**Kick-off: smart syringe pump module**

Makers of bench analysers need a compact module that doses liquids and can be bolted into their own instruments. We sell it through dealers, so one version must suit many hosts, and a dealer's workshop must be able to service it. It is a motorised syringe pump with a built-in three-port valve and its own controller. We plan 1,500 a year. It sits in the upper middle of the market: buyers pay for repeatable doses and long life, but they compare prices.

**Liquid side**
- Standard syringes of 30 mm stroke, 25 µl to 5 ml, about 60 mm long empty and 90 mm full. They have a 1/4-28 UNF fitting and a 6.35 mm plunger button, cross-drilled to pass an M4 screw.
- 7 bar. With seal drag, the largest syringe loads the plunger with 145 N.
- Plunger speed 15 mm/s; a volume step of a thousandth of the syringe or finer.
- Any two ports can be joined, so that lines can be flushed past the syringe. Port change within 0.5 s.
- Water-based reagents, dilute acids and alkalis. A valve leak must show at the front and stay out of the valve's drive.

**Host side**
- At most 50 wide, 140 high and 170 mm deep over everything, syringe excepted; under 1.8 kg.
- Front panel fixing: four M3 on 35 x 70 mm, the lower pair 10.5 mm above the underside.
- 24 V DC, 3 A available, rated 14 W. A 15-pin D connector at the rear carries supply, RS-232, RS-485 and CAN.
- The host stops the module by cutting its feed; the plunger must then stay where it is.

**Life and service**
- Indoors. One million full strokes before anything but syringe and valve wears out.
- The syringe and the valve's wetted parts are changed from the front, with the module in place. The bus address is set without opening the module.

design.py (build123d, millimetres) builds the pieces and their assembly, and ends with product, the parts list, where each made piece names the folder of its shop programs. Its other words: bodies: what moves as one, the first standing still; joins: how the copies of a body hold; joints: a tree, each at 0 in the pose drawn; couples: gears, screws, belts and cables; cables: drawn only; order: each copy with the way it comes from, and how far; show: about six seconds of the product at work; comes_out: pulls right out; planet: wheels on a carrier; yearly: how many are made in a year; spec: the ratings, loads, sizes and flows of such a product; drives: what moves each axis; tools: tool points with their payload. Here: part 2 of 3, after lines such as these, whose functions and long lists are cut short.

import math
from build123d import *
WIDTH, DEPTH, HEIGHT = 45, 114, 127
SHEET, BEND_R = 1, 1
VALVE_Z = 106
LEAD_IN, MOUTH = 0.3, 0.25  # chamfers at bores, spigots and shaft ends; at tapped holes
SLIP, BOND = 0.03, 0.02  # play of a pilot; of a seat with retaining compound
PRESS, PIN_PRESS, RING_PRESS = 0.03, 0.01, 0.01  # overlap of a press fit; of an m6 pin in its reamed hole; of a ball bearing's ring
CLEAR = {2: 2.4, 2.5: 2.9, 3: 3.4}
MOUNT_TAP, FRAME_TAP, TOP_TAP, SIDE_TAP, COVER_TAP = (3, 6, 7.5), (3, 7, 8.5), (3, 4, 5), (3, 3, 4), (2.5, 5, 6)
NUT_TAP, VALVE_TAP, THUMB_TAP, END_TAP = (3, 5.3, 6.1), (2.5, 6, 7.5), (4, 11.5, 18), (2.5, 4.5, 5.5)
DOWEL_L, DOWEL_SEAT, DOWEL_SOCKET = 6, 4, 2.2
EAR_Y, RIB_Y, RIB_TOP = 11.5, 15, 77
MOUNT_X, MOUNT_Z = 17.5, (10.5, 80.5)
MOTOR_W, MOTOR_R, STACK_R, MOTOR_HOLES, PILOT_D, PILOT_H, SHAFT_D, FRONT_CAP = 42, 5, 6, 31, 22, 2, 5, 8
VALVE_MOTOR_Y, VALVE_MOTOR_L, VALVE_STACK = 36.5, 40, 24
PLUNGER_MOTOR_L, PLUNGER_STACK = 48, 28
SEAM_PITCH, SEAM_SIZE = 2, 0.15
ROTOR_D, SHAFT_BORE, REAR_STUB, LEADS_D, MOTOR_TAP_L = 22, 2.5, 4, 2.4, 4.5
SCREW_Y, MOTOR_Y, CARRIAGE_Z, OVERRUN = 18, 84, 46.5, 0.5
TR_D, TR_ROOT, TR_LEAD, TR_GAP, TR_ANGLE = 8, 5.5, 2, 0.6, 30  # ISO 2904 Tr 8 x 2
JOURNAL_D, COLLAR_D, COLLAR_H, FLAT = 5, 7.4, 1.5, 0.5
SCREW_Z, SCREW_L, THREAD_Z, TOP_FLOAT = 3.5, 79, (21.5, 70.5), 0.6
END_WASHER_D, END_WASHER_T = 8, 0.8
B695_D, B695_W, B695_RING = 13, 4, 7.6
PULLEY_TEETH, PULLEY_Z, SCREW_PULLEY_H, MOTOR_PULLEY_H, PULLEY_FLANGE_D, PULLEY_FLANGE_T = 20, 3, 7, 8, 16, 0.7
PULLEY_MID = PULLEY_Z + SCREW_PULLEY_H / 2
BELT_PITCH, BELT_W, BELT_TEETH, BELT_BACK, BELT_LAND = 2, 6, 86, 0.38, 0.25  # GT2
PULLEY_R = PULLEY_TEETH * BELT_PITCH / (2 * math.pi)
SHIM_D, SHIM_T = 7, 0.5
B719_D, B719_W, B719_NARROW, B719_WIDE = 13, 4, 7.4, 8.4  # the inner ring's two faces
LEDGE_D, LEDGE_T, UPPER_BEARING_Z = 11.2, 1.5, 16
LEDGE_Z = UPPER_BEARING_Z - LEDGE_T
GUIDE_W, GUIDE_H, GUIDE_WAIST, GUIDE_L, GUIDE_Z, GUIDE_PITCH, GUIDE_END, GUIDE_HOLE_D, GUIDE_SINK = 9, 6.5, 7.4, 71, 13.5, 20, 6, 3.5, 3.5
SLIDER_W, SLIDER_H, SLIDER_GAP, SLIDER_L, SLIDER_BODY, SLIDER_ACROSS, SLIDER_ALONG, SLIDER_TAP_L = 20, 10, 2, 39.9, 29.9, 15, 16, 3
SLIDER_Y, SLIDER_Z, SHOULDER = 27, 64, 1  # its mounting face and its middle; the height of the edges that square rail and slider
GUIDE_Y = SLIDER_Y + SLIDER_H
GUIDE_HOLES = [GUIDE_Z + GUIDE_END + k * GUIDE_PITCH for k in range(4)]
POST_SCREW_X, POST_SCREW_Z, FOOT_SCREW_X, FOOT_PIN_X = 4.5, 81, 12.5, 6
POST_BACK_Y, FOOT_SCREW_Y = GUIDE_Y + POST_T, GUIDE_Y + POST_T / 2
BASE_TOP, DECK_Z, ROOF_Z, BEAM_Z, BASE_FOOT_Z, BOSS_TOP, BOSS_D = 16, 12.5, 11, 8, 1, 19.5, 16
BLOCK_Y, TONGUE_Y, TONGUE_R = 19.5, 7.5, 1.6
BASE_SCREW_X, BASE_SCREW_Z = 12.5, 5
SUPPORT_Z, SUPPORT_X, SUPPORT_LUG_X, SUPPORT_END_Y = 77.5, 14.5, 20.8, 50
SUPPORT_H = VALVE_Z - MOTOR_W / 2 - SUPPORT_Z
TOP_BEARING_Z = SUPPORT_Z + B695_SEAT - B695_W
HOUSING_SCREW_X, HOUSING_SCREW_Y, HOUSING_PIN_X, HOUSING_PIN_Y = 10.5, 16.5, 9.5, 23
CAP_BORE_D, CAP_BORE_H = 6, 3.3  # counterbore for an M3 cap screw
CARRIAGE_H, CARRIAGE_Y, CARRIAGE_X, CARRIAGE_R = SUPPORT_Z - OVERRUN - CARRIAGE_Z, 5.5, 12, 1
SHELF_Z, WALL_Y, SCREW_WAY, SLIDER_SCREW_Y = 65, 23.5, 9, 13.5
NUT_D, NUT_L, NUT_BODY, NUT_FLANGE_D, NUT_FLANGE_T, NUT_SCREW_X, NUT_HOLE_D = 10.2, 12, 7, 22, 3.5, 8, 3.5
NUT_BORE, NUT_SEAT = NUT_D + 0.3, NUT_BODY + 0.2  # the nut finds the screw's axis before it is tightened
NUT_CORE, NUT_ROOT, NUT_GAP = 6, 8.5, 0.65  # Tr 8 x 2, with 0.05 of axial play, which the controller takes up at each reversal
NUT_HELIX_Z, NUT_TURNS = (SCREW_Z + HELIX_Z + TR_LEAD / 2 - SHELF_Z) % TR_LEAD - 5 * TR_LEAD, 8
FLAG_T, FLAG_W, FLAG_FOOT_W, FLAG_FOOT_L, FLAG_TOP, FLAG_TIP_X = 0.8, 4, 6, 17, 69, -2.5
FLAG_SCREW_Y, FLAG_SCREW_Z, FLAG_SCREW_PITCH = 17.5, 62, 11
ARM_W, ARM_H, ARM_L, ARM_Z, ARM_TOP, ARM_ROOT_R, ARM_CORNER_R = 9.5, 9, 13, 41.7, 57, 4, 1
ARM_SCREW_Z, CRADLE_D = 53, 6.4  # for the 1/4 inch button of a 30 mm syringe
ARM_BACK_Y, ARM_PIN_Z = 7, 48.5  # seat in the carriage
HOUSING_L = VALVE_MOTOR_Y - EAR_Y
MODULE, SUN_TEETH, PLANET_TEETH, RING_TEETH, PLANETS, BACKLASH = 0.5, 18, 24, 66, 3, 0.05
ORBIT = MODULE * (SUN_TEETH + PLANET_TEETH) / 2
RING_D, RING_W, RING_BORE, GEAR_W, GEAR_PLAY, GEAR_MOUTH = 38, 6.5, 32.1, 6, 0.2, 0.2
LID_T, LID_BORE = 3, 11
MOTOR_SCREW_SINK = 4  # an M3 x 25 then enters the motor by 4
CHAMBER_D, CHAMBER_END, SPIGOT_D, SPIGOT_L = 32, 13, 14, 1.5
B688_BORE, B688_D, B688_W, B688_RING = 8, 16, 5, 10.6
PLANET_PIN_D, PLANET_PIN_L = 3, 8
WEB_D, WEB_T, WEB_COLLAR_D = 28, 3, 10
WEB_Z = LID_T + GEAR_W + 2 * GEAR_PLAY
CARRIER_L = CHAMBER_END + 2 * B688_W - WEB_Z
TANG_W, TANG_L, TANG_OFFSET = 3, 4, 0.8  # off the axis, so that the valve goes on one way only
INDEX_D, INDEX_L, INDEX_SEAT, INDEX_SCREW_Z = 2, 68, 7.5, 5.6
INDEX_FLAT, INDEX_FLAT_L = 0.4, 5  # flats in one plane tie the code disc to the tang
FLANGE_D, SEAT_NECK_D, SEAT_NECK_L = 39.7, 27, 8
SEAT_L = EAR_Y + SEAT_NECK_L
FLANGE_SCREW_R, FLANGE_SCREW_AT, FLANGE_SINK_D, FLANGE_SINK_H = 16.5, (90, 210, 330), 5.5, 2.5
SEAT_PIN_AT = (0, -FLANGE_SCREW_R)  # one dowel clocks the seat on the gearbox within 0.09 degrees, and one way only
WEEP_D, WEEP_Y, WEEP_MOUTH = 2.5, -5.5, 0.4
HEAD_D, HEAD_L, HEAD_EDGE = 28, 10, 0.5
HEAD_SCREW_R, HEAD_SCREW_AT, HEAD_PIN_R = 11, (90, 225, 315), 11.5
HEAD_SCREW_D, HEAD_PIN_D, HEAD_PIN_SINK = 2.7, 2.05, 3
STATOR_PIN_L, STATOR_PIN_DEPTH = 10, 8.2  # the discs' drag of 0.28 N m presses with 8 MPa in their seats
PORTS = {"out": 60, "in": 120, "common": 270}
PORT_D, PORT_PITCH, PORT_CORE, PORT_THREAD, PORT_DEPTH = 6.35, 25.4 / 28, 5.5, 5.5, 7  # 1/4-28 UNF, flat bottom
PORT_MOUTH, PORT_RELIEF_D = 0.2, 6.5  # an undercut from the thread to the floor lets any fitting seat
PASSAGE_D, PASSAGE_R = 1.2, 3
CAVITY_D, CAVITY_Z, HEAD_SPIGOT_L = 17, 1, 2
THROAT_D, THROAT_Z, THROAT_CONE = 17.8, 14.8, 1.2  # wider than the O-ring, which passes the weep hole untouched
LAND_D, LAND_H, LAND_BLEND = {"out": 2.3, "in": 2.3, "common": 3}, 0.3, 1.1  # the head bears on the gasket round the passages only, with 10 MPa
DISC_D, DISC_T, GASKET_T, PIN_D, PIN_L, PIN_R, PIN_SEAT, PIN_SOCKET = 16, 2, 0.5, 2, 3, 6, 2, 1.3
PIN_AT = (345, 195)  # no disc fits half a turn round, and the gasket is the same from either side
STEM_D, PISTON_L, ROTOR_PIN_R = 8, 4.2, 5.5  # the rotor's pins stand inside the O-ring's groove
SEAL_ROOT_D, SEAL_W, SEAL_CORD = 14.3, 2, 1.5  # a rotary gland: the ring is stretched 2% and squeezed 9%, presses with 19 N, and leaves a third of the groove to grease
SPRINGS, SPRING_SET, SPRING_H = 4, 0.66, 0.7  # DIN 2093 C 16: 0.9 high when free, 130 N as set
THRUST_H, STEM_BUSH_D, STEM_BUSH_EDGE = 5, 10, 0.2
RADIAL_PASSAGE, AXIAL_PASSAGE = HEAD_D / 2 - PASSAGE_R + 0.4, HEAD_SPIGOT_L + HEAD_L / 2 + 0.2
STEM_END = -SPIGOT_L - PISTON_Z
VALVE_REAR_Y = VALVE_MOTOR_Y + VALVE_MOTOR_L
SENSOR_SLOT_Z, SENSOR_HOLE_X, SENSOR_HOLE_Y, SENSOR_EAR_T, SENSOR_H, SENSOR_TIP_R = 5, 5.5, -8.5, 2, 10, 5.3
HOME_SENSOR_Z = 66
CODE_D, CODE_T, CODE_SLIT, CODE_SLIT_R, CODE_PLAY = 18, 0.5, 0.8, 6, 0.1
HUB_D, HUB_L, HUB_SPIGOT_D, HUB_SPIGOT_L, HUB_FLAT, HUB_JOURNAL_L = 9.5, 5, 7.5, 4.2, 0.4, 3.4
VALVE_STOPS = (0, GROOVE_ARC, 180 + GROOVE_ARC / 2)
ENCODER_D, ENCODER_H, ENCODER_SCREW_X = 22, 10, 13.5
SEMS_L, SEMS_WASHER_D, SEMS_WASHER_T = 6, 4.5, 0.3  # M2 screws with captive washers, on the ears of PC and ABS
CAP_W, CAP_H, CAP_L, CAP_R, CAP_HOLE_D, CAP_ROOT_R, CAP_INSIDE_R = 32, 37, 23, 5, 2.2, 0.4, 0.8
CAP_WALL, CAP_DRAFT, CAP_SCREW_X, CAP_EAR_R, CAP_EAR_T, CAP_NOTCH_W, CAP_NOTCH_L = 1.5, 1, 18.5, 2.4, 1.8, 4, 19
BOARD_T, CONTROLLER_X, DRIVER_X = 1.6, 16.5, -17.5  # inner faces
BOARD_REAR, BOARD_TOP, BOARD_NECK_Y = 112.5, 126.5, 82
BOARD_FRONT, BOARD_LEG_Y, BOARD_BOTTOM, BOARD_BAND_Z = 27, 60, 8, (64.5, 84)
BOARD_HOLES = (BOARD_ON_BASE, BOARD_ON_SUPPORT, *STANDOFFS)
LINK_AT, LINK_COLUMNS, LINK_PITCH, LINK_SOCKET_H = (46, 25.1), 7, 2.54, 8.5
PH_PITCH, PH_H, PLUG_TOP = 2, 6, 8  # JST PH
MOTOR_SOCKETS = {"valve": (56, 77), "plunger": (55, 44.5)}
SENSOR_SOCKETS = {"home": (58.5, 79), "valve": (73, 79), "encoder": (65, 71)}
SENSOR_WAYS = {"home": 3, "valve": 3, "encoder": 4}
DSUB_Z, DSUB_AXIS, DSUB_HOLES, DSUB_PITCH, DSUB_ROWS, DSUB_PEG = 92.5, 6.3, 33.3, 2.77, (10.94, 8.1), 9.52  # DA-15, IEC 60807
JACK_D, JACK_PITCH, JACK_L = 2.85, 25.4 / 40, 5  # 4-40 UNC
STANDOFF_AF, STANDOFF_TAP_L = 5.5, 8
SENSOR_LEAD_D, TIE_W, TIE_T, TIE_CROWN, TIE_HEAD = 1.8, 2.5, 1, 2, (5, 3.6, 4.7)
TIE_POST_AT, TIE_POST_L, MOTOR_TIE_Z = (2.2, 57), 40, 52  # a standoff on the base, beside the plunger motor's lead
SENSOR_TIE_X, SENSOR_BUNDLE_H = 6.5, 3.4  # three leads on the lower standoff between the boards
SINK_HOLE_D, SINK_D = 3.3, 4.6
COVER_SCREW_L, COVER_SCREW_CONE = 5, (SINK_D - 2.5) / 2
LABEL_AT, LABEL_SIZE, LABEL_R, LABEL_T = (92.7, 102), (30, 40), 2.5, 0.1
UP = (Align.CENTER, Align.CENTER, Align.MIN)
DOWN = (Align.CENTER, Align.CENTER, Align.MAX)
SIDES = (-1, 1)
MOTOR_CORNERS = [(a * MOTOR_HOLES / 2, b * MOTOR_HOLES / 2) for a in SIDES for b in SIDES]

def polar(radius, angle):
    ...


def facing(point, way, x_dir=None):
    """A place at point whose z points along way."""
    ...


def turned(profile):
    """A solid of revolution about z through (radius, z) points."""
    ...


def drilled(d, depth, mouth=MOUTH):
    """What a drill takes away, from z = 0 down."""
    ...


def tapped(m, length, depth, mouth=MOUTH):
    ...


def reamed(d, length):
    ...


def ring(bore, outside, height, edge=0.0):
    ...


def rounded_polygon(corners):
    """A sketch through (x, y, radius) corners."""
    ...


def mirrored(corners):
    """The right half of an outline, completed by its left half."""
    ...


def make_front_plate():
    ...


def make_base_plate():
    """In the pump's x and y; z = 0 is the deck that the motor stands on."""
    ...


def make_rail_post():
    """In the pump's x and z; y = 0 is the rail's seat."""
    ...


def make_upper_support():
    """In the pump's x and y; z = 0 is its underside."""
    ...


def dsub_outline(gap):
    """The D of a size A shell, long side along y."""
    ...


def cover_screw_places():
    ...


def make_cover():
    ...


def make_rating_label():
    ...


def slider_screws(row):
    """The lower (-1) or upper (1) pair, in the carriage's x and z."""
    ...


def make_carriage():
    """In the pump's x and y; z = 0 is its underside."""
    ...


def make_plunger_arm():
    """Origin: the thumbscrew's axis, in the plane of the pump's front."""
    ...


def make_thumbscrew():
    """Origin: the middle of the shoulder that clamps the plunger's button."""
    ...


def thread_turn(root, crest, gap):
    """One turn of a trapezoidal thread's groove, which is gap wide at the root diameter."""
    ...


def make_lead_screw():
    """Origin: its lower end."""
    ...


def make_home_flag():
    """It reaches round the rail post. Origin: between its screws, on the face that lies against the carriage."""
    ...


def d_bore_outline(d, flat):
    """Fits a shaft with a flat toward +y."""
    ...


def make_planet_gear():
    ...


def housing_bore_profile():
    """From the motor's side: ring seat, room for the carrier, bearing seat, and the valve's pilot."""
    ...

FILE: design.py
def make_gear_housing():
    with BuildPart() as housing:
        with BuildSketch():
            RectangleRounded(MOTOR_W, MOTOR_W, MOTOR_R)
        extrude(amount=HOUSING_L)
        add(turned([(0, 0), *housing_bore_profile(), (0, HOUSING_L)]), mode=Mode.SUBTRACT)
        with Locations((0, 0, HOUSING_L)):
            Cone(SPIGOT_D / 2, SPIGOT_D / 2 + LEAD_IN, LEAD_IN, align=DOWN, mode=Mode.SUBTRACT)
            with Locations(*MOTOR_CORNERS):
                CounterBoreHole(CLEAR[3] / 2, CAP_BORE_D / 2, MOTOR_SCREW_SINK)
            with Locations(*[polar(FLANGE_SCREW_R, a) for a in FLANGE_SCREW_AT]):
                add(tapped(*VALVE_TAP), mode=Mode.SUBTRACT)
            with Locations(SEAT_PIN_AT):
                add(reamed(PIN_D, DOWEL_SEAT), mode=Mode.SUBTRACT)
        with Locations(*[facing((s * HOUSING_SCREW_X, -MOTOR_W / 2, VALVE_MOTOR_Y - HOUSING_SCREW_Y), (0, -1, 0)) for s in SIDES]):
            add(tapped(*FRAME_TAP), mode=Mode.SUBTRACT)
        with Locations(*[facing((s * HOUSING_PIN_X, -MOTOR_W / 2, VALVE_MOTOR_Y - HOUSING_PIN_Y), (0, -1, 0)) for s in SIDES]):
            add(reamed(PIN_D + SLIP, DOWEL_SOCKET), mode=Mode.SUBTRACT)
    return housing.part


def lid_profile():
    r, pilot, recess = (RING_D - SLIP) / 2, (PILOT_D + SLIP) / 2, PILOT_H + 0.1
    return [(pilot + LEAD_IN, 0), (r, 0), (r, LID_T - LEAD_IN), (r - LEAD_IN, LID_T), (LID_BORE / 2, LID_T), (LID_BORE / 2, recess), (pilot, recess), (pilot, LEAD_IN)]


def make_gearbox_lid():
    """Centres the motor, keeps the ring gear on its seat and is the planets' thrust face."""
    return turned(lid_profile())


def planet_carrier_profile():
    collar, shaft = CHAMBER_END - WEB_Z, (B688_BORE + 0.008) / 2
    return [(0, 0), (WEB_D / 2, 0), (WEB_D / 2, WEB_T - LEAD_IN), (WEB_D / 2 - LEAD_IN, WEB_T), (WEB_COLLAR_D / 2, WEB_T), (WEB_COLLAR_D / 2, collar),
            (shaft, collar), (shaft, CARRIER_L - LEAD_IN), (shaft - LEAD_IN, CARRIER_L), (0, CARRIER_L)]


def make_planet_carrier():
    with BuildPart() as carrier:
        add(turned(planet_carrier_profile()))
        with PolarLocations(ORBIT, PLANETS):
            Hole((PLANET_PIN_D - PIN_PRESS) / 2)
        with Locations(facing((0, 0, 0), (0, 0, -1))):
            add(reamed(INDEX_D + BOND, INDEX_SEAT), mode=Mode.SUBTRACT)
        with Locations(facing((0, 0, INDEX_SCREW_Z), (0, 1, 0))):  # for the set screw on the index rod's flat
            Cylinder(1, B688_BORE, align=UP, mode=Mode.SUBTRACT)
        with BuildSketch(Plane.YZ):  # slot for the valve's tang
            half = TANG_W / 2
            with Locations((TANG_OFFSET, CARRIER_L)):
                add(rounded_polygon(mirrored([(half, -TANG_L, 0), (half, -LEAD_IN, 0), (half + LEAD_IN, 0, 0)])))
        extrude(amount=B688_BORE, both=True, mode=Mode.SUBTRACT)
    return carrier.part


def make_index_rod():
    """Runs from the planet carrier through the hollow motor shaft to the code hub. Both ends are alike."""
    with BuildPart() as rod:
        Cylinder(INDEX_D / 2, INDEX_L, align=UP)
        chamfer(rod.edges().filter_by(GeomType.CIRCLE), LEAD_IN)
        with Locations(*[(0, INDEX_D / 2 - INDEX_FLAT, z) for z in (0, INDEX_L)]):
            Box(INDEX_D, INDEX_D, 2 * INDEX_FLAT_L, align=(Align.CENTER, Align.MIN, Align.CENTER), mode=Mode.SUBTRACT)
    return rod.part


def code_hub_profile():
    bore, journal, spigot, floor = (INDEX_D + SLIP) / 2, (SHAFT_D + SLIP) / 2, HUB_SPIGOT_D / 2, HUB_JOURNAL_L - HUB_SPIGOT_L
    return [(bore, floor), (journal, floor), (journal, LEAD_IN - HUB_SPIGOT_L), (journal + LEAD_IN, -HUB_SPIGOT_L),
            (spigot - LEAD_IN, -HUB_SPIGOT_L), (spigot, LEAD_IN - HUB_SPIGOT_L), (spigot, 0), (HUB_D / 2, 0), (HUB_D / 2, HUB_L), (bore, HUB_L)]


def make_code_hub():
    """It runs on the motor's rear shaft, and so is the index rod's second bearing."""
    with BuildPart() as hub:
        add(turned(code_hub_profile()))
        with Locations((0, HUB_SPIGOT_D / 2 - HUB_FLAT, 0)):  # flat that clocks the disc
            Box(HUB_D, HUB_D, HUB_SPIGOT_L, align=(Align.CENTER, Align.MIN, Align.MAX), mode=Mode.SUBTRACT)
        with Locations(facing((0, HUB_D / 2, HUB_L / 2), (0, 1, 0))):
            Cylinder(1, HUB_D / 2, align=DOWN, mode=Mode.SUBTRACT)
    return hub.part


def make_code_disc():
    """One slit stands in the sensor's beam at each stop of the valve; the wide one is home. The narrow ones have twins, so either side may face the hub."""
    with BuildPart() as disc:
        with BuildSketch():
            Circle(CODE_D / 2)
            add(d_bore_outline(HUB_SPIGOT_D + CODE_PLAY, HUB_FLAT), mode=Mode.SUBTRACT)
            for stop in VALVE_STOPS:
                with Locations(*[Rot(0, 0, 270 + s * stop) * Pos(CODE_SLIT_R, 0) for s in SIDES]):
                    Rectangle(CODE_D, CODE_SLIT * (1 if stop else 2), align=(Align.MIN, Align.CENTER), mode=Mode.SUBTRACT)
        extrude(amount=CODE_T)
    return disc.part


def cap_shell(inset):
    """The encoder cover's drafted body, this far inside its skin."""
    length = CAP_L - inset
    lean = length * math.tan(math.radians(CAP_DRAFT))
    with BuildPart() as shell:
        for z, less in ((0, inset), (length, inset + lean)):
            with BuildSketch(Plane.XY.offset(z)):
                RectangleRounded(CAP_W - 2 * less, CAP_H - 2 * less, CAP_R - less)
        loft(ruled=True)
        fillet(shell.faces().sort_by(Axis.Z)[-1].edges(), CAP_WALL + CAP_INSIDE_R - inset)
    return shell.part


def make_encoder_cover():
    """Origin: the middle of its rim, on the motor's back."""
    with BuildPart() as cap:
        add(cap_shell(0))
        with BuildSketch():
            SlotCenterToCenter(2 * CAP_SCREW_X, 2 * CAP_EAR_R)
        extrude(amount=CAP_EAR_T)
        fillet([edge for edge in cap.edges(Select.NEW) if edge.center().Z > 0], CAP_ROOT_R)
        add(cap_shell(CAP_WALL), mode=Mode.SUBTRACT)
        with GridLocations(2 * CAP_SCREW_X, 0, 2, 1):
            Cylinder(CAP_HOLE_D / 2, CAP_EAR_T, align=UP, mode=Mode.SUBTRACT)
        with BuildSketch(Plane.XZ):
            add(cap_notch_outline())
        extrude(amount=CAP_H, mode=Mode.SUBTRACT)
    return cap.part


def cap_notch_outline():
    """The way out for the sensor's cable."""
    return rounded_polygon(mirrored([(CAP_NOTCH_W / 2 + 1, 0, 0), (CAP_NOTCH_W / 2, CAP_NOTCH_L, 1.5)]))


# ---------------------------------------------------------------- valve
def valve_seat_profile():
    spigot, flange, neck, e = (SPIGOT_D - SLIP) / 2, FLANGE_D / 2, SEAT_NECK_D / 2, LEAD_IN
    return [(STEM_BUSH_D / 2, -SPIGOT_L), (spigot - e, -SPIGOT_L), (spigot, e - SPIGOT_L), (spigot, 0), (flange - e, 0), (flange, e), (flange, EAR_Y - e), (flange - e, EAR_Y),
            (neck, EAR_Y), (neck, SEAT_L - e), (neck - e, SEAT_L), (THROAT_D / 2 + e, SEAT_L), (THROAT_D / 2, SEAT_L - e), (THROAT_D / 2, THROAT_Z),
            (CAVITY_D / 2, THROAT_Z - THROAT_CONE), (CAVITY_D / 2, CAVITY_Z), (STEM_BUSH_D / 2 + e, CAVITY_Z), (STEM_BUSH_D / 2, CAVITY_Z - e)]


def make_valve_seat():
    with BuildPart() as seat:
        add(turned(valve_seat_profile()))
        with Locations(*[(*polar(FLANGE_SCREW_R, a), EAR_Y) for a in FLANGE_SCREW_AT]):
            CounterBoreHole(CLEAR[2.5] / 2, FLANGE_SINK_D / 2, FLANGE_SINK_H)
        with Locations(*[(*polar(HEAD_SCREW_R, a), SEAT_L) for a in HEAD_SCREW_AT]):
            add(tapped(*VALVE_TAP), mode=Mode.SUBTRACT)
        with Locations((-HEAD_PIN_R, 0, SEAT_L)):  # dowel that clocks the head
            add(reamed(PIN_D, DOWEL_SEAT), mode=Mode.SUBTRACT)
        with Locations(facing((*SEAT_PIN_AT, 0), (0, 0, -1))):  # takes the gearbox's dowel
            add(reamed(PIN_D + SLIP, DOWEL_SOCKET), mode=Mode.SUBTRACT)
        with Locations(facing((SEAT_NECK_D / 2, 0, EAR_Y - WEEP_Y), (1, 0, 0))):  # a leak between the discs shows here
            add(drilled(WEEP_D, (SEAT_NECK_D - CAVITY_D) / 2 + 0.5, WEEP_MOUTH), mode=Mode.SUBTRACT)
    return seat.part


def make_stem_bush():
    """Its bore closes to about the stem's nominal size as it is pressed in."""
    return ring(STEM_D + PRESS, STEM_BUSH_D + PRESS, SPIGOT_L + CAVITY_Z, STEM_BUSH_EDGE)


def rotor_carrier_profile():
    stem, piston, root, land = (STEM_D - SLIP) / 2, (CAVITY_D - 0.1) / 2, SEAL_ROOT_D / 2, (PISTON_L - SEAL_W) / 2
    tip = STEM_END - TANG_L
    return [(0, tip), (stem - LEAD_IN, tip), (stem, tip + LEAD_IN), (stem, 0), (piston - 0.2, 0), (piston, 0.2), (piston, land), (root, land), (root, land + SEAL_W),
            (piston, land + SEAL_W), (piston, PISTON_L), (0, PISTON_L)]


def make_rotor_carrier():
    """Origin: the shoulder that the disc springs push on."""
    with BuildPart() as carrier:
        add(turned(rotor_carrier_profile()))
        with Locations(*[(*polar(ROTOR_PIN_R, a), PISTON_L) for a in PIN_AT]):  # blind, so that nothing passes the O-ring by
            add(reamed(PIN_D, PIN_SEAT), mode=Mode.SUBTRACT)
        with BuildSketch(Plane.YZ):  # the tang
            half = (TANG_W - SLIP) / 2
            with Locations((TANG_OFFSET, STEM_END)):
                Rectangle(2 * STEM_D, TANG_L, align=(Align.CENTER, Align.MAX))
                add(rounded_polygon(mirrored([(half - LEAD_IN, -TANG_L, 0), (half, LEAD_IN - TANG_L, 0), (half, 0, 0)])), mode=Mode.SUBTRACT)
        extrude(amount=STEM_D, both=True, mode=Mode.SUBTRACT)
    return carrier.part


def valve_head_profile():
    r, spigot, back = HEAD_D / 2, (THROAT_D - SLIP) / 2, LAND_H - HEAD_SPIGOT_L
    return [(0, back), (spigot - LEAD_IN, back), (spigot, back + LEAD_IN), (spigot, 0), (r - LEAD_IN, 0), (r, LEAD_IN), (r, HEAD_L - HEAD_EDGE), (r - HEAD_EDGE, HEAD_L), (0, HEAD_L)]


def land_outline():
    """A land round each passage, as large as its share of the springs' force; those of in and out run together."""
    with BuildSketch() as lands:
        for name, angle in PORTS.items():
            with Locations(polar(PASSAGE_R, angle)):
                Circle(LAND_D[name] / 2)
        x, y = polar(PASSAGE_R, PORTS["out"])
        reach = LAND_D["out"] / 2 + LAND_BLEND
        rise = math.sqrt(reach ** 2 - x ** 2)
        with BuildSketch(mode=Mode.PRIVATE) as waist:
            Polygon((x, y), (0, y + rise), (-x, y), (0, y - rise), align=None)
            with Locations((0, y + rise), (0, y - rise)):
                Circle(LAND_BLEND, mode=Mode.SUBTRACT)
        add(waist.sketch)
    return lands.sketch


def make_valve_head():
    """Origin: the face that lies on the valve seat."""
    r, relief = PORT_D / 2, PORT_RELIEF_D / 2
    port = turned([(0, 0), (r + PORT_MOUTH, 0), (r, -PORT_MOUTH), (r, -PORT_THREAD), (relief, -PORT_THREAD), (relief, -PORT_DEPTH), (0, -PORT_DEPTH)])
    with BuildPart() as head:
        add(turned(valve_head_profile()))
        with BuildSketch(Plane.XY.offset(-HEAD_SPIGOT_L)):
            add(land_outline())
        extrude(amount=LAND_H)
        with Locations(*[polar(HEAD_SCREW_R, a) for a in HEAD_SCREW_AT]):
            Hole(HEAD_SCREW_D / 2)
        with Locations(*[(s * HEAD_PIN_R, 0, HEAD_L) for s in SIDES]):
            add(drilled(HEAD_PIN_D, HEAD_L, (HEAD_PIN_SINK - HEAD_PIN_D) / 2), mode=Mode.SUBTRACT)
        with Locations(*[facing((*polar(PIN_R, a), LAND_H - HEAD_SPIGOT_L), (0, 0, -1)) for a in PIN_AT]):  # the stator shuts its pins in
            add(reamed(PIN_D, STATOR_PIN_DEPTH), mode=Mode.SUBTRACT)
        for angle in PORTS.values():
            with Locations(facing((*polar(HEAD_D / 2, angle), HEAD_L / 2), (*polar(1, angle), 0), (0, 0, 1))):
                add(port, mode=Mode.SUBTRACT)
                add(drilled(PASSAGE_D, RADIAL_PASSAGE, 0), mode=Mode.SUBTRACT)
            with Locations(facing((*polar(PASSAGE_R, angle), -HEAD_SPIGOT_L), (0, 0, -1))):
                add(drilled(PASSAGE_D, AXIAL_PASSAGE, 0), mode=Mode.SUBTRACT)
    return head.part


def make_port_gasket():
    with BuildPart() as gasket:
        with BuildSketch():
            Circle(DISC_D / 2)
            with Locations(*[polar(PASSAGE_R, a) for a in PORTS.values()]):
                Circle(PASSAGE_D / 2, mode=Mode.SUBTRACT)
            with Locations(*[polar(PIN_R, a) for a in PIN_AT]):
                Circle((PIN_D + 0.1) / 2, mode=Mode.SUBTRACT)
        extrude(amount=GASKET_T)
    return gasket.part


def make_stator_disc():
    with BuildPart() as stator:
        Cylinder(DISC_D / 2, DISC_T, align=UP)
        with Locations(*[polar(PASSAGE_R, a) for a in PORTS.values()]):
            Hole(PASSAGE_D / 2)
        with Locations(*[(*polar(PIN_R, a), DISC_T) for a in PIN_AT]):
            Hole((PIN_D + 0.05) / 2, PIN_SOCKET)
    return stator.part


def make_rotor_disc():
    """Its one groove joins common to in, common to out, or in to out."""
    with BuildPart() as rotor:
        Cylinder(DISC_D / 2, DISC_T, align=UP)
        with BuildSketch(Plane.XY.offset(DISC_T)):
            SlotArc(Edge.make_circle(PASSAGE_R, start_angle=PORTS["in"], end_angle=PORTS["common"]), PASSAGE_D)
        extrude(amount=-DISC_T / 2, mode=Mode.SUBTRACT)
        with BuildSketch():  # one drive pin in a hole, the other in a slot
            with Locations(polar(ROTOR_PIN_R, PIN_AT[0])):
                Circle((PIN_D + 0.05) / 2)
            with Locations(polar(ROTOR_PIN_R, PIN_AT[1])):
                SlotCenterToCenter(0.3, PIN_D + 0.05)
        extrude(amount=PIN_SOCKET, mode=Mode.SUBTRACT)
    return rotor.part


# ---------------------------------------------------------------- circuit boards
def board_corners():
    """Both boards reach round the two motors."""
    low, high = BOARD_BAND_Z
    return [(BOARD_FRONT, BOARD_BOTTOM, 1), (BOARD_LEG_Y, BOARD_BOTTOM, 1), (BOARD_LEG_Y, low, 1), (BOARD_REAR, low, 1), (BOARD_REAR, BOARD_TOP, 1),
            (BOARD_NECK_Y, BOARD_TOP, 1), (BOARD_NECK_Y, high, 1), (BOARD_FRONT, high, 1)]


def link_pins():
    return [((k - (LINK_COLUMNS - 1) / 2) * LINK_PITCH, s * LINK_PITCH / 2) for k in range(LINK_COLUMNS) for s in SIDES]


def ph_pins(ways):
    return [(k - (ways - 1) / 2) * PH_PITCH for k in range(ways)]


def dsub_pins():
    """Each pin's distance behind the flange's face, and from the shell's middle."""
    return [(back, (k - (count - 1) / 2) * DSUB_PITCH) for back, count in zip(DSUB_ROWS, (8, 7)) for k in range(count)]


def bare_board(holes):
    with BuildPart() as board:
        with BuildSketch():
            add(rounded_polygon(board_corners()))
            for at, d in [*holes, *[(at, 3.2) for at in BOARD_HOLES], *[((LINK_AT[0] + across, LINK_AT[1] + along), 1) for along, across in link_pins()]]:
                with Locations(at):
                    Circle(d / 2, mode=Mode.SUBTRACT)
        extrude(amount=BOARD_T)
    return board.part


def make_controller_board():
    return bare_board([((y, z + v), 0.75) for name, (y, z) in SENSOR_SOCKETS.items() for v in ph_pins(SENSOR_WAYS[name])])


def make_driver_board():
    face = DEPTH - SHEET
    return bare_board([*[((y, z + v), 0.75) for y, z in MOTOR_SOCKETS.values() for v in ph_pins(4)], *[((face - back, DSUB_Z + v), 1) for back, v in dsub_pins()],
                       *[((face - DSUB_PEG, DSUB_Z + s * DSUB_HOLES / 2), 3.2) for s in SIDES]])


# ---------------------------------------------------------------- bought units
def motor_caps(length, stack, rear_holes, leads_at):
    """Both end caps. Origin: the middle of the mounting face; the shaft points to +z."""
    with BuildPart() as caps:
        with BuildSketch():
            RectangleRounded(MOTOR_W, MOTOR_W, MOTOR_R)
        extrude(amount=-FRONT_CAP)
        with BuildSketch(Plane.XY.offset(-length)):
            RectangleRounded(MOTOR_W, MOTOR_W, MOTOR_R)
        extrude(amount=length - FRONT_CAP - stack)
        Cylinder(PILOT_D / 2, PILOT_H, align=UP)
        Hole(SHAFT_D / 2 + 0.03)
        with Locations(*MOTOR_CORNERS):
            Cylinder(1.5, MOTOR_TAP_L, align=DOWN, mode=Mode.SUBTRACT)
        with Locations(*[(x, y, -length) for x, y in rear_holes]):
            Cylinder(1, MOTOR_TAP_L, align=UP, mode=Mode.SUBTRACT)
        with Locations((0, -MOTOR_W / 2, leads_at)):
            Box(6, 4, 3, mode=Mode.SUBTRACT)
    return caps.part


def motor_stack(stack):
    with BuildPart() as iron:
        with BuildSketch(Plane.XY.offset(-FRONT_CAP)):
            RectangleRounded(MOTOR_W, MOTOR_W, STACK_R)
            Circle(ROTOR_D / 2 + 0.1, mode=Mode.SUBTRACT)
            with PolarLocations(MOTOR_W / 2, 4):  # the laminations' index notches
                Circle(0.6, mode=Mode.SUBTRACT)
        extrude(amount=-stack)
    return iron.part


def motor_rotor(stack, front, rear):
    shaft, iron = SHAFT_D / 2, ROTOR_D / 2
    return turned([(0, front), (shaft - LEAD_IN, front), (shaft, front - LEAD_IN), (shaft, -FRONT_CAP - 0.1), (iron, -FRONT_CAP - 0.1), (iron, 0.1 - FRONT_CAP - stack),
                   (shaft, 0.1 - FRONT_CAP - stack), (shaft, rear + LEAD_IN), (shaft - LEAD_IN, rear), (0, rear)])


VALVE_MOTOR_REAR_HOLES = [(s * x, y) for s in SIDES for x, y in ((CAP_SCREW_X, 0), (SENSOR_HOLE_X, SENSOR_HOLE_Y - SENSOR_TIP_R))]
PLUNGER_MOTOR_REAR_HOLES = [(s * ENCODER_SCREW_X, 0) for s in SIDES]
VALVE_LEADS, PLUNGER_LEADS = 4 - VALVE_MOTOR_L, 6 - PLUNGER_MOTOR_L


def make_valve_motor_caps():
    return motor_caps(VALVE_MOTOR_L, VALVE_STACK, VALVE_MOTOR_REAR_HOLES, VALVE_LEADS)


def make_valve_motor_stator():
    with BuildPart() as iron:
        add(motor_stack(VALVE_STACK))
        with BuildSketch(*[Plane.XY.offset(-FRONT_CAP - z) for z in range(SEAM_PITCH, VALVE_STACK, SEAM_PITCH)]):
            RectangleRounded(MOTOR_W, MOTOR_W, STACK_R)
            RectangleRounded(MOTOR_W - 2 * SEAM_SIZE, MOTOR_W - 2 * SEAM_SIZE, STACK_R - SEAM_SIZE, mode=Mode.SUBTRACT)
        extrude(amount=SEAM_SIZE / 2, both=True, mode=Mode.SUBTRACT)
    return iron.part


def make_valve_motor_rotor():
    with BuildPart() as rotor:
        add(motor_rotor(VALVE_STACK, LID_T + GEAR_W, -VALVE_MOTOR_L - REAR_STUB))
        Hole(SHAFT_BORE / 2)
        with Locations((0, SHAFT_D / 2 - FLAT, LID_T)):
            Box(SHAFT_D, SHAFT_D, GEAR_W, align=(Align.CENTER, Align.MIN, Align.MIN), mode=Mode.SUBTRACT)
    return rotor.part


def make_plunger_motor_caps():
    return motor_caps(PLUNGER_MOTOR_L, PLUNGER_STACK, PLUNGER_MOTOR_REAR_HOLES, PLUNGER_LEADS)


def make_plunger_motor_stator():
    return motor_stack(PLUNGER_STACK)


def make_plunger_motor_rotor():
    with BuildPart() as rotor:
        add(motor_rotor(PLUNGER_STACK, BASE_TOP - PULLEY_Z, -PLUNGER_MOTOR_L - 7))
        with Locations((0, SHAFT_D / 2 - FLAT, PILOT_H + 1)):
            Box(SHAFT_D, SHAFT_D, BASE_TOP, align=(Align.CENTER, Align.MIN, Align.MIN), mode=Mode.SUBTRACT)
    return rotor.part


def make_encoder_housing():
    with BuildPart() as housing:
        with BuildSketch():
            SlotCenterToCenter(2 * ENCODER_SCREW_X, 5)
        extrude(amount=SENSOR_EAR_T)
        Cylinder(ENCODER_D / 2, ENCODER_H, align=UP)
        add(turned([(0, 0), (3, 0), (3, 1.2), (9.5, 1.2), (9.5, ENCODER_H - 1.2), (0, ENCODER_H - 1.2)]), mode=Mode.SUBTRACT)
        with GridLocations(2 * ENCODER_SCREW_X, 0, 2, 1):
            Hole(1.1)
    return housing.part


def make_encoder_wheel():
    return turned([(SHAFT_D / 2 - 0.015, 1.5), (4, 1.5), (4, 5), (9, 5), (9, 5.4), (4, 5.4), (4, 7), (SHAFT_D / 2 - 0.015, 7)])


def make_optical_switch():
    """Slotted switch. It lies on z = 0 and its slot opens toward +y, where its tips end at y = 0."""
    with BuildPart() as switch:
        Box(6, 11, SENSOR_H, align=(Align.CENTER, Align.MAX, Align.MIN))
        with BuildSketch():
            with Locations((0, SENSOR_HOLE_Y)):
                SlotCenterToCenter(2 * SENSOR_HOLE_X, 5)
        extrude(amount=SENSOR_EAR_T)
        with Locations((0, 0, SENSOR_SLOT_Z)):
            Box(6, 13, 3, mode=Mode.SUBTRACT)
        with Locations(*[(s * SENSOR_HOLE_X, SENSOR_HOLE_Y) for s in SIDES]):
            Hole(1.1)
    return switch.part


def toothed_wheel(height):
    outside = PULLEY_R - BELT_LAND
    with BuildPart() as pulley:
        with BuildSketch():
            Circle(outside)
            with PolarLocations(outside, PULLEY_TEETH):
                SlotCenterToCenter(0.3, 1.25, mode=Mode.SUBTRACT)
        extrude(amount=height)
        Hole(JOURNAL_D / 2)
        with Locations(facing((0, 0, height / 2), (0, 1, 0))):
            Cylinder(1.5, PULLEY_FLANGE_D, align=UP, mode=Mode.SUBTRACT)
    return pulley.part

def make_screw_pulley():
    """It has no flanges, so that the belt slides on from below."""
    return toothed_wheel(SCREW_PULLEY_H)


def make_pulley():
    """The motor's pulley, whose flanges guide the belt."""
    with BuildPart() as pulley:
        add(toothed_wheel(MOTOR_PULLEY_H))
        with Locations((0, 0, 0), (0, 0, MOTOR_PULLEY_H - PULLEY_FLANGE_T)):
            add(ring(JOURNAL_D, PULLEY_FLANGE_D, PULLEY_FLANGE_T))
    return pulley.part


def make_belt():
    """Round the screw's pulley at the origin and the motor's pulley on +y."""
    span, wrap = MOTOR_Y - SCREW_Y, math.pi * PULLEY_R

    def at(s, out):
        lap, s = divmod(s % (2 * (span + wrap)), span + wrap)
        x, y = polar(PULLEY_R + out, max(s - span, 0) / wrap * 180)
        y += min(s, span)
        return (-x, span - y) if lap else (x, y)

    tooth = [(-0.6, 0), (-0.45, 0.47), (-0.2, 0.7), (0.2, 0.7), (0.45, 0.47), (0.6, 0)]
    inside = [at((k + 0.5) * BELT_PITCH + u, -BELT_LAND - depth) for k in range(BELT_TEETH) for u, depth in tooth]
    with BuildPart() as belt:
        with BuildSketch():
            with Locations((0, span / 2)):
                SlotCenterToCenter(span, 2 * (PULLEY_R + BELT_BACK), rotation=90)
            Polygon(*inside, align=None, mode=Mode.SUBTRACT)
        extrude(amount=BELT_W / 2, both=True)
    return belt.part


def guide_section(play):
    """Across the rail, whose underside lies on y = 0 and whose top looks to -y."""
    flank, waist = GUIDE_W / 2 + play, GUIDE_WAIST / 2 + play
    tracks = [(flank, 0), (flank, 0.45), (waist, 0.58), (waist, 0.68), (flank, 0.8)]
    return rounded_polygon(mirrored([*[(x, -up * GUIDE_H, 0) for x, up in tracks], (flank, -GUIDE_H - play, LEAD_IN)]))


def make_guide_rail():
    with BuildPart() as rail:
        with BuildSketch():
            add(guide_section(0))
        extrude(amount=GUIDE_L)
        with Locations(*[facing((0, -GUIDE_H, z - GUIDE_Z), (0, -1, 0)) for z in GUIDE_HOLES]):
            CounterBoreHole(GUIDE_HOLE_D / 2, CAP_BORE_D / 2, GUIDE_SINK)
    return rail.part


SLIDER_HOLES = [(a * SLIDER_ACROSS / 2, b * SLIDER_ALONG / 2) for a in SIDES for b in SIDES]


def make_rail_slider():
    """Origin: under its middle, on the rail's underside."""
    with BuildPart() as slider:
        with Locations((0, -SLIDER_GAP, 0)):
            Box(SLIDER_W, SLIDER_H - SLIDER_GAP, SLIDER_BODY, align=(Align.CENTER, Align.MAX, Align.CENTER))
            chamfer(slider.edges().filter_by(Axis.Z).group_by(Axis.Y)[0], LEAD_IN)
            Box(SLIDER_W - 2 * LEAD_IN, SLIDER_H - SLIDER_GAP - LEAD_IN, SLIDER_L, align=(Align.CENTER, Align.MAX, Align.CENTER))  # end caps
        with BuildSketch():
            add(guide_section(SLIP))
        extrude(amount=SLIDER_L, both=True, mode=Mode.SUBTRACT)
        with Locations(*[facing((x, -SLIDER_H, z), (0, -1, 0)) for x, z in SLIDER_HOLES]):
            Cylinder(1.5, SLIDER_TAP_L, align=DOWN, mode=Mode.SUBTRACT)
    return slider.part


def make_lead_nut():
    """Origin: the face of the flange that bears on the carriage."""
    turn = thread_turn(NUT_ROOT, NUT_CORE, NUT_GAP)
    with BuildPart() as nut:
        with BuildSketch():
            Circle(NUT_FLANGE_D / 2)
            Rectangle(NUT_FLANGE_D, NUT_BORE, mode=Mode.INTERSECT)
        extrude(amount=NUT_FLANGE_T)
        with Locations((0, 0, -NUT_BODY)):
            add(pin(NUT_D, NUT_L, LEAD_IN))
        Hole(NUT_CORE / 2)
        for k in range(NUT_TURNS):
            with Locations((0, 0, NUT_HELIX_Z + k * TR_LEAD)):
                add(turn, mode=Mode.SUBTRACT)
        with GridLocations(2 * NUT_SCREW_X, 0, 2, 1):
            Hole(NUT_HOLE_D / 2)
    return nut.part


def angular_parting(play):
    """Where the inner ring of a fixed bearing ends, from its narrow face to its wide one."""
    narrow, wide = B719_NARROW / 2 + play, B719_WIDE / 2 + play
    return [(narrow, 0), (narrow, 0.35 * B719_W), (wide, 0.65 * B719_W), (wide, B719_W)]


def make_fixed_outer_ring():
    """With balls and seals. Its high shoulder lies on z = 0, toward the ledge."""
    r, e = B719_D / 2, 0.2
    return turned([*reversed(angular_parting(0.05)), (r - e, 0), (r, e), (r, B719_W - e), (r - e, B719_W)])


def make_fixed_inner_ring():
    r, e = JOURNAL_D / 2, 0.15
    return turned([*angular_parting(0), (r + e, B719_W), (r, B719_W - e), (r, e), (r + e, 0)])


def make_thrust_washer():
    """One race of the F8-16M thrust bearing, its back on z = 0."""
    with BuildPart() as race:
        add(ring(STEM_D, DISC_D, 1.6))
        with Locations((0, 0, THRUST_H / 2)):
            Torus(6, 1.2, mode=Mode.SUBTRACT)
    return race.part


def make_thrust_balls():
    with BuildPart() as cage:
        with Locations((0, 0, -0.4)):
            add(ring(STEM_D + 0.4, DISC_D - 0.4, 0.8))
        with PolarLocations(6, 10):
            Sphere(1.19)
    return cage.part


def make_disc_spring():
    """About its middle. The stack presses into the thrust race and the rotor carrier."""
    low, high = -SPRING_H / 2, SPRING_H / 2
    return turned([(7.6, low), (8, low), (8, low + 0.4), (4.5, high), (4.1, high), (4.1, high - 0.4)])


def make_o_ring():
    with BuildPart() as seal:
        Torus((14 + SEAL_CORD) / 2, SEAL_CORD / 2)
    return seal.part


def ph_socket(ways):
    length = (ways - 1) * PH_PITCH + 3.9
    with BuildPart() as socket:
        with Locations((0, -0.55)):
            Box(length, 4.5, PH_H, align=UP)
        with Locations((0, -0.55, 1.5)):
            Box(length - 1, 3.5, PH_H, align=UP, mode=Mode.SUBTRACT)
        with Locations((0, 1.5, 2)):  # key slot
            Box(length - 4.9, 1, PH_H, align=UP, mode=Mode.SUBTRACT)
        with Locations(*[(x, 0, -3.2) for x in ph_pins(ways)]):
            Cylinder(0.3, 8.4, align=UP)
    return socket.part


def ph_plug(ways):
    length = (ways - 1) * PH_PITCH + 3.9
    with BuildPart() as plug:
        with Locations((0, -0.55, 1.5)):
            Box(length - 1, 3.5, PH_H - 1.5, align=UP)
        with Locations((0, -0.55, PH_H + 0.2)):
            Box(length, 4.5, PLUG_TOP - PH_H - 0.2, align=UP)
        with Locations((0, -0.35, 2.2)):  # key
            Box(length - 5.1, 3.9, PH_H - 2, align=UP)
        with Locations(*[(x, 0, 1.5) for x in ph_pins(ways)]):
            Cylinder(0.29, 4, align=UP, mode=Mode.SUBTRACT)
    return plug.part


def make_link_socket():
    with BuildPart() as socket:
        Box(LINK_COLUMNS * LINK_PITCH, 2 * LINK_PITCH, LINK_SOCKET_H, align=UP)
        with Locations(*link_pins()):
            Cylinder(0.35, 3, align=DOWN)
            with Locations((0, 0, 2)):
                Box(0.7, 0.7, LINK_SOCKET_H, align=UP, mode=Mode.SUBTRACT)
    return socket.part


def make_link_header():
    """A stacking header with two bars."""
    stack = CONTROLLER_X - DRIVER_X - LINK_SOCKET_H - 0.3
    with BuildPart() as header:
        with Locations((0, 0, 0), (0, 0, stack - LINK_PITCH)):
            Box(LINK_COLUMNS * LINK_PITCH, 2 * LINK_PITCH, LINK_PITCH, align=UP)
        with Locations(*[(u, v, -3) for u, v in link_pins()]):
            Box(0.64, 0.64, stack + 8.5, align=UP)
    return header.part


def make_host_connector():
    """Right-angle DA-15 plug. Origin: the middle of the flange's face, which looks to +z; the board lies at -x."""
    with BuildPart() as plug:
        Box(2 * DSUB_AXIS, 39.2, 0.4, align=DOWN)
        with Locations((-DSUB_AXIS, 0, -0.4)):
            Box(2 * DSUB_AXIS, 39.2, 5, align=(Align.MIN, Align.CENTER, Align.MAX))
            Box(2.5, 39.2, 12.3, align=(Align.MIN, Align.CENTER, Align.MAX))
            Box(10, 24, 12.3, align=(Align.MIN, Align.CENTER, Align.MAX))
        with BuildSketch():
            add(dsub_outline(0))
            add(dsub_outline(-0.4), mode=Mode.SUBTRACT)
        extrude(amount=5.9)
        for back, along in dsub_pins():
            with Locations((back - sum(DSUB_ROWS) / 2, along)):
                Cylinder(0.5, 5, align=UP)
            with Locations(facing((-DSUB_AXIS, along, -back), (-1, 0, 0))):
                Cylinder(0.35, 3.2, align=UP)
        for s in SIDES:
            with Locations(facing((-DSUB_AXIS, s * DSUB_HOLES / 2, -DSUB_PEG), (-1, 0, 0))):
                Cylinder(1.5, 3.2, align=UP)
            with Locations((0, s * DSUB_HOLES / 2)):
                Cylinder(JACK_D / 2, 5.4, align=DOWN, mode=Mode.SUBTRACT)
    return plug.part


def make_jack_screw():
    with BuildPart() as screw:
        with BuildSketch():
            RegularPolygon(4.75 / 2, 6, major_radius=False)
        extrude(amount=4.8)
        Cylinder(JACK_D / 2, JACK_L, align=DOWN)
        with Locations((0, 0, 4.8)):
            Hole(JACK_D / 2, 3.8)
    return screw.part


def hexagon_standoff(length):
    with BuildPart() as standoff:
        Cylinder(0.59 * STANDOFF_AF, length, align=UP)
        chamfer(standoff.edges().filter_by(GeomType.CIRCLE), 0.08 * STANDOFF_AF)  # turned ends, which cut the hexagon's corners
        with BuildSketch():
            RegularPolygon(STANDOFF_AF / 2, 6, major_radius=False, rotation=30)
        extrude(amount=length, mode=Mode.INTERSECT)
        with Locations((0, 0, 0), (0, 0, length - STANDOFF_TAP_L)):
            Cylinder(1.5, STANDOFF_TAP_L, align=UP, mode=Mode.SUBTRACT)
    return standoff.part


def make_standoff():
    return hexagon_standoff(CONTROLLER_X - DRIVER_X)


def make_tie_post():
    return hexagon_standoff(TIE_POST_L)


def cable_tie(bundle, head_side):
    """Drawn tight round a standoff along z and the leads on its +y flat, which stand this high. Its head lies on +y (1) or -y (-1), with the tail cut flush."""
    flat, corner = STANDOFF_AF / 2, STANDOFF_AF / math.sqrt(3)
    loop = rounded_polygon(mirrored([(corner / 2, -flat, 0), (corner, 0, 0), (TIE_CROWN / 2, flat + bundle, 0.8)]))
    with BuildPart() as tie:
        with BuildSketch():
            add(loop)
            offset(amount=TIE_T)
            add(loop, mode=Mode.SUBTRACT)
        extrude(amount=TIE_W / 2, both=True)
        with Locations((0, head_side * (flat + TIE_HEAD[1] / 2) + (bundle if head_side > 0 else 0))):
            Box(*TIE_HEAD)
    return tie.part


def make_motor_lead_tie():
    return cable_tie(LEADS_D, -1)


def make_sensor_lead_tie():
    return cable_tie(SENSOR_BUNDLE_H, 1)


# ---------------------------------------------------------------- standard fasteners
def pin(d, length, edge=None):
    e = edge or d / 10
    return turned([(0, 0), (d / 2 - e, 0), (d / 2, e), (d / 2, length - e), (d / 2 - e, length), (0, length)])


def shank(m, length, top=0.0):
    return [(0, -length), (0.38 * m, -length), (m / 2, 0.12 * m - length), (m / 2, top)]


def with_socket(profile, across, top, depth):
    with BuildPart() as screw:
        add(turned(profile))
        with BuildSketch(Plane.XY.offset(top)):
            RegularPolygon(across / 2, 6, major_radius=False)
        extrude(amount=-depth, mode=Mode.SUBTRACT)
    return screw.part


def with_cross(profile, across, top, depth):
    with BuildPart() as screw:
        add(turned(profile))
        for plane in (Plane.XZ, Plane.YZ):
            with BuildSketch(plane):
                Polygon((-across / 2, top), (-across / 6, top - depth), (across / 6, top - depth), (across / 2, top), align=None)
            extrude(amount=across / 9, both=True, mode=Mode.SUBTRACT)
    return screw.part


def cap_screw(m, length):
    head, key = {2.5: (4.5, 2), 3: (5.5, 2.5)}[m]
    return with_socket([*shank(m, length), (head / 2, 0), (head / 2, 0.9 * m), (head / 2 - m / 12, m), (0, m)], key, m, 0.55 * m)


def button_screw(m, length):
    head, height, key = {2.5: (4.7, 1.4, 1.5), 3: (5.7, 1.65, 2)}[m]
    crown = [(across * head, up * height) for across, up in ((0.5, 0), (0.5, 0.15), (0.46, 0.4), (0.33, 0.78), (0.22, 1), (0, 1))]
    return with_socket([*shank(m, length), *crown], key, height, 0.64 * height)


def pan_screw(m, length):
    head, height = {2: (4, 1.6), 2.5: (5, 2.1)}[m]
    return with_cross([*shank(m, length), (head / 2, 0), (head / 2, 0.45 * height), (0.44 * head, 0.78 * height), (0.29 * head, height), (0, height)], 0.56 * head, height, 0.7 * height)


def make_encoder_screw():
    """Origin: under its captive washer."""
    with BuildPart() as screw:
        Cylinder(SEMS_WASHER_D / 2, SEMS_WASHER_T, align=UP)
        with Locations((0, 0, SEMS_WASHER_T)):
            add(pan_screw(2, SEMS_L))
    return screw.part


def make_cover_screw():
    return with_cross([*shank(2.5, COVER_SCREW_L, -COVER_SCREW_CONE), (SINK_D / 2, 0), (0, 0)], 2.7, 0, 1.3)


def set_screw(m, length):
    return with_socket([*shank(m, length), (0, 0)], {2: 0.9, 3: 1.5}[m], 0, 1.2)


def make_spring_washer():
    with BuildPart() as washer:
        add(ring(2.6, 4.6, 0.6))
        Box(3, 0.3, 0.6, align=(Align.MIN, Align.CENTER, Align.MIN), mode=Mode.SUBTRACT)
    return washer.part


# ---------------------------------------------------------------- places
def gearbox(z=0.0, x=0.0, y=0.0, turn=0.0):
    """On the valve's axis, z ahead of the valve motor's face."""
    return facing((0, VALVE_MOTOR_Y, VALVE_Z), (0, -1, 0)) * Location((x, y, z), (0, 0, turn))


def valve(z=0.0, x=0.0, y=0.0):
    """On the valve's axis, z ahead of the gearbox's face."""
    return gearbox(HOUSING_L + z, x, y)


def behind_motor(z=0.0, x=0.0, y=0.0):
    """On the valve's axis, z behind the valve motor, looking to the back."""
    return facing((0, VALVE_REAR_Y, VALVE_Z), (0, 1, 0), (-1, 0, 0)) * Pos(x, y, z)


def on_driver(at):
    return facing((DRIVER_X, *at), (1, 0, 0), (0, 0, 1))


def on_controller(at):
    """A socket's first way, +5 V, is its uppermost."""
    return facing((CONTROLLER_X, *at), (-1, 0, 0), (0, 0, -1))


FLIP = Rot(180, 0, 0)
PLUNGER_MOTOR = facing((0, MOTOR_Y, BASE_TOP), (0, 0, -1), (-1, 0, 0))
ENCODER_Z = BASE_TOP + PLUNGER_MOTOR_L
HOME_SENSOR = facing((0, POST_BACK_Y, HOME_SENSOR_Z), (0, 1, 0))
PLANET_AT = [k * 360 / PLANETS for k in range(PLANETS)]
INDEX_SCREW_TOP = INDEX_D / 2 - INDEX_FLAT + 3
BOARD_OUTSIDES = ((-1, DRIVER_X - BOARD_T), (1, CONTROLLER_X + BOARD_T))
WASHER_T, SPRING_WASHER_T = 0.5, 0.6

if __name__ == "__main__":
    m3x8, m3x10, m3x14, m3x25, m2x4, m2x5 = cap_screw(3, 8), cap_screw(3, 10), cap_screw(3, 14), cap_screw(3, 25), pan_screw(2, 4), pan_screw(2, 5)
    inner_695, inner_688, outer_688 = ring(JOURNAL_D, B695_RING, B695_W, 0.15), ring(B688_BORE, B688_RING, B688_W, 0.2), ring(B688_RING + 0.1, B688_D, B688_W, 0.2)
    fixed_outer, fixed_inner, pulley_screw, index_screw, stator_pin = make_fixed_outer_ring(), make_fixed_inner_ring(), set_screw(3, 3), set_screw(2, 3), pin(PIN_D + PIN_PRESS, STATOR_PIN_L)
    planet, planet_pin, drive_pin, spring, race = make_planet_gear(), pin(PLANET_PIN_D + PIN_PRESS, PLANET_PIN_L), pin(PIN_D + PIN_PRESS, PIN_L), make_disc_spring(), make_thrust_washer()
    switch, standoff, jack_screw, cover_screw, dowel = make_optical_switch(), make_standoff(), make_jack_screw(), make_cover_screw(), pin(PIN_D + PIN_PRESS, DOWEL_L)
    socket_3, socket_4, plug_3, plug_4, m3x6_button, m3x8_button = ph_socket(3), ph_socket(4), ph_plug(3), ph_plug(4), button_screw(3, 6), button_screw(3, 8)
    washer, spring_washer, head_screw, flange_screw, m3x16 = ring(2.7, 5, WASHER_T), make_spring_washer(), cap_screw(2.5, 16), pan_screw(2.5, 14), cap_screw(3, 16)
    motor_washer, m3x12, encoder_screw, m3x10_button = ring(3.2, 7, WASHER_T), cap_screw(3, 12), make_encoder_screw(), button_screw(3, 10)
    screw_bearings = [Pos(0, SCREW_Y, LEDGE_Z) * FLIP, Pos(0, SCREW_Y, UPPER_BEARING_Z)]
    four_ways = [*map(on_driver, MOTOR_SOCKETS.values()), on_controller(SENSOR_SOCKETS["encoder"])]
    three_ways = [on_controller(SENSOR_SOCKETS[name]) for name in ("home", "valve")]
    cover_screws = cover_screw_places()
    seal_place = cover_screws.pop(3)
    assembly = Compound(children=[
        Pos(0, 0, 0) * make_front_plate(),  # Front plate-1
        Pos(0, 0, BASE_TOP) * make_base_plate(),  # Base plate-1
        Pos(0, 0, SUPPORT_Z) * make_upper_support(),  # Upper support-1
        *[facing((s * x, BLOCK_Y, z), (0, 1, 0)) * m3x14 for x, z in ((BASE_SCREW_X, BASE_SCREW_Z), (MOUNT_X, MOUNT_Z[1])) for s in SIDES],  # Frame screw
        Pos(0, 0, 0) * make_cover(),  # Cover-1
        *[place * cover_screw for place in cover_screws],  # Cover screw
        seal_place * cover_screw,  # Sealed screw-1
        facing((WIDTH / 2, *LABEL_AT), (1, 0, 0)) * make_rating_label(),  # Rating label-1

        Pos(0, GUIDE_Y, 0) * make_rail_post(),  # Rail post-1
        *[Pos(s * FOOT_PIN_X, FOOT_SCREW_Y, BASE_TOP + DOWEL_SEAT - DOWEL_L) * dowel for s in SIDES],  # Post dowel
        *[Pos(s * FOOT_SCREW_X, FOOT_SCREW_Y, BEAM_Z + CAP_BORE_H) * FLIP * m3x10 for s in SIDES],  # Post foot screw
        *[facing((s * POST_SCREW_X, SUPPORT_END_Y, POST_SCREW_Z), (0, 1, 0)) * m3x12 for s in SIDES],  # Post head screw
        Pos(0, GUIDE_Y, GUIDE_Z) * make_guide_rail(),  # Guide rail-1
        *[facing((0, GUIDE_Y - GUIDE_H + GUIDE_SINK, z), (0, -1, 0)) * m3x8 for z in GUIDE_HOLES],  # Rail screw
        Pos(0, SCREW_Y, SCREW_Z) * make_lead_screw(),  # Lead screw-1
        *[place * fixed_outer for place in screw_bearings],  # Fixed bearing outer ring
        *[place * fixed_inner for place in screw_bearings],  # Fixed bearing inner ring
        Pos(0, SCREW_Y, TOP_BEARING_Z) * ring(B695_RING + 0.1, B695_D, B695_W, 0.2),  # Top bearing outer ring-1
        Pos(0, SCREW_Y, TOP_BEARING_Z) * inner_695,  # Top bearing inner ring-1
        Pos(0, SCREW_Y, LEDGE_Z) * ring(JOURNAL_D + 0.05, SHIM_D, LEDGE_T),  # Bearing shim-1
        Pos(0, SCREW_Y, PULLEY_Z + SCREW_PULLEY_H) * ring(JOURNAL_D + 0.05, SHIM_D, SHIM_T),  # Pulley shim-1
        Pos(0, SCREW_Y, PULLEY_Z) * make_screw_pulley(),  # Screw pulley-1
        Pos(0, MOTOR_Y, PULLEY_MID - MOTOR_PULLEY_H / 2) * make_pulley(),  # Pulley-1
        *[facing((0, y + JOURNAL_D / 2 - FLAT + 3, PULLEY_MID), (0, 1, 0)) * pulley_screw for y in (SCREW_Y, MOTOR_Y)],  # Pulley set screw
        Pos(0, SCREW_Y, PULLEY_Z - END_WASHER_T) * ring(2.7, END_WASHER_D, END_WASHER_T),  # End washer-1
        Pos(0, SCREW_Y, PULLEY_Z - END_WASHER_T) * FLIP * button_screw(2.5, 5),  # End screw-1
        Pos(0, SCREW_Y, PULLEY_MID) * make_belt(),  # Belt-1
        PLUNGER_MOTOR * make_plunger_motor_caps(),  # Plunger motor caps-1
        PLUNGER_MOTOR * make_plunger_motor_stator(),  # Plunger motor stator-1
        PLUNGER_MOTOR * make_plunger_motor_rotor(),  # Plunger motor rotor-1
        *[Pos(x, MOTOR_Y + y, DECK_Z - WASHER_T) * motor_washer for x, y in MOTOR_CORNERS],  # Plunger motor washer
        *[Pos(x, MOTOR_Y + y, DECK_Z - WASHER_T) * FLIP * m3x8 for x, y in MOTOR_CORNERS],  # Plunger motor screw
        Pos(0, MOTOR_Y, ENCODER_Z) * make_encoder_housing(),  # Encoder housing-1
        Pos(0, MOTOR_Y, ENCODER_Z) * make_encoder_wheel(),  # Encoder wheel-1
        *[Pos(s * ENCODER_SCREW_X, MOTOR_Y, ENCODER_Z + SENSOR_EAR_T) * encoder_screw for s in SIDES],  # Encoder screw

        Pos(0, 0, CARRIAGE_Z) * make_carriage(),  # Carriage-1
        Pos(0, GUIDE_Y, SLIDER_Z) * make_rail_slider(),  # Rail slider-1
        *[facing((x, SLIDER_SCREW_Y, CARRIAGE_Z + z), (0, -1, 0)) * m3x16 for x, z in slider_screws(-1)],  # Lower slider screw
        *[facing((x, WALL_Y, CARRIAGE_Z + z), (0, -1, 0)) * m3x6_button for x, z in slider_screws(1)],  # Upper slider screw
        Pos(0, SCREW_Y, SHELF_Z) * make_lead_nut(),  # Lead nut-1
        *[Pos(s * NUT_SCREW_X, SCREW_Y, SHELF_Z + NUT_FLANGE_T) * m3x8_button for s in SIDES],  # Nut screw
        Pos(CARRIAGE_X, FLAG_SCREW_Y, FLAG_SCREW_Z) * make_home_flag(),  # Home flag-1
        *[facing((CARRIAGE_X + FLAG_T, FLAG_SCREW_Y + s * FLAG_SCREW_PITCH / 2, FLAG_SCREW_Z), (1, 0, 0)) * m2x4 for s in SIDES],  # Flag screw
        facing((0, ARM_BACK_Y - DOWEL_SEAT, ARM_PIN_Z), (0, 1, 0)) * dowel,  # Arm dowel-1
        Pos(0, 0, ARM_Z) * make_plunger_arm(),  # Plunger arm-1
        facing((0, CAP_BORE_H, ARM_SCREW_Z), (0, -1, 0)) * m3x10,  # Arm screw-1
        facing((0, -ARM_L, ARM_Z), (0, -1, 0), (0, 0, 1)) * make_thumbscrew(),  # Thumbscrew-1
        HOME_SENSOR * switch,  # Optical switch-1
        *[HOME_SENSOR * Pos(s * SENSOR_HOLE_X, SENSOR_HOLE_Y, SENSOR_EAR_T) * m2x5 for s in SIDES],  # Switch screw

        gearbox() * make_gear_housing(),  # Gear housing-1
        *[Pos(s * HOUSING_SCREW_X, HOUSING_SCREW_Y, SUPPORT_Z + CAP_BORE_H) * FLIP * m3x10 for s in SIDES],  # Housing screw
        *[Pos(s * HOUSING_PIN_X, HOUSING_PIN_Y, SUPPORT_Z + SUPPORT_H - DOWEL_SEAT) * dowel for s in SIDES],  # Housing dowel
        *[gearbox(CHAMBER_END + k * B688_W) * outer_688 for k in (1, 0)],  # Output bearing outer ring
        *[gearbox(CHAMBER_END + k * B688_W) * inner_688 for k in (1, 0)],  # Output bearing inner ring
        gearbox(WEB_Z) * make_planet_carrier(),  # Planet carrier-1
        *[gearbox(WEB_Z + WEB_T - PLANET_PIN_L, *polar(ORBIT, a)) * planet_pin for a in PLANET_AT],  # Planet pin
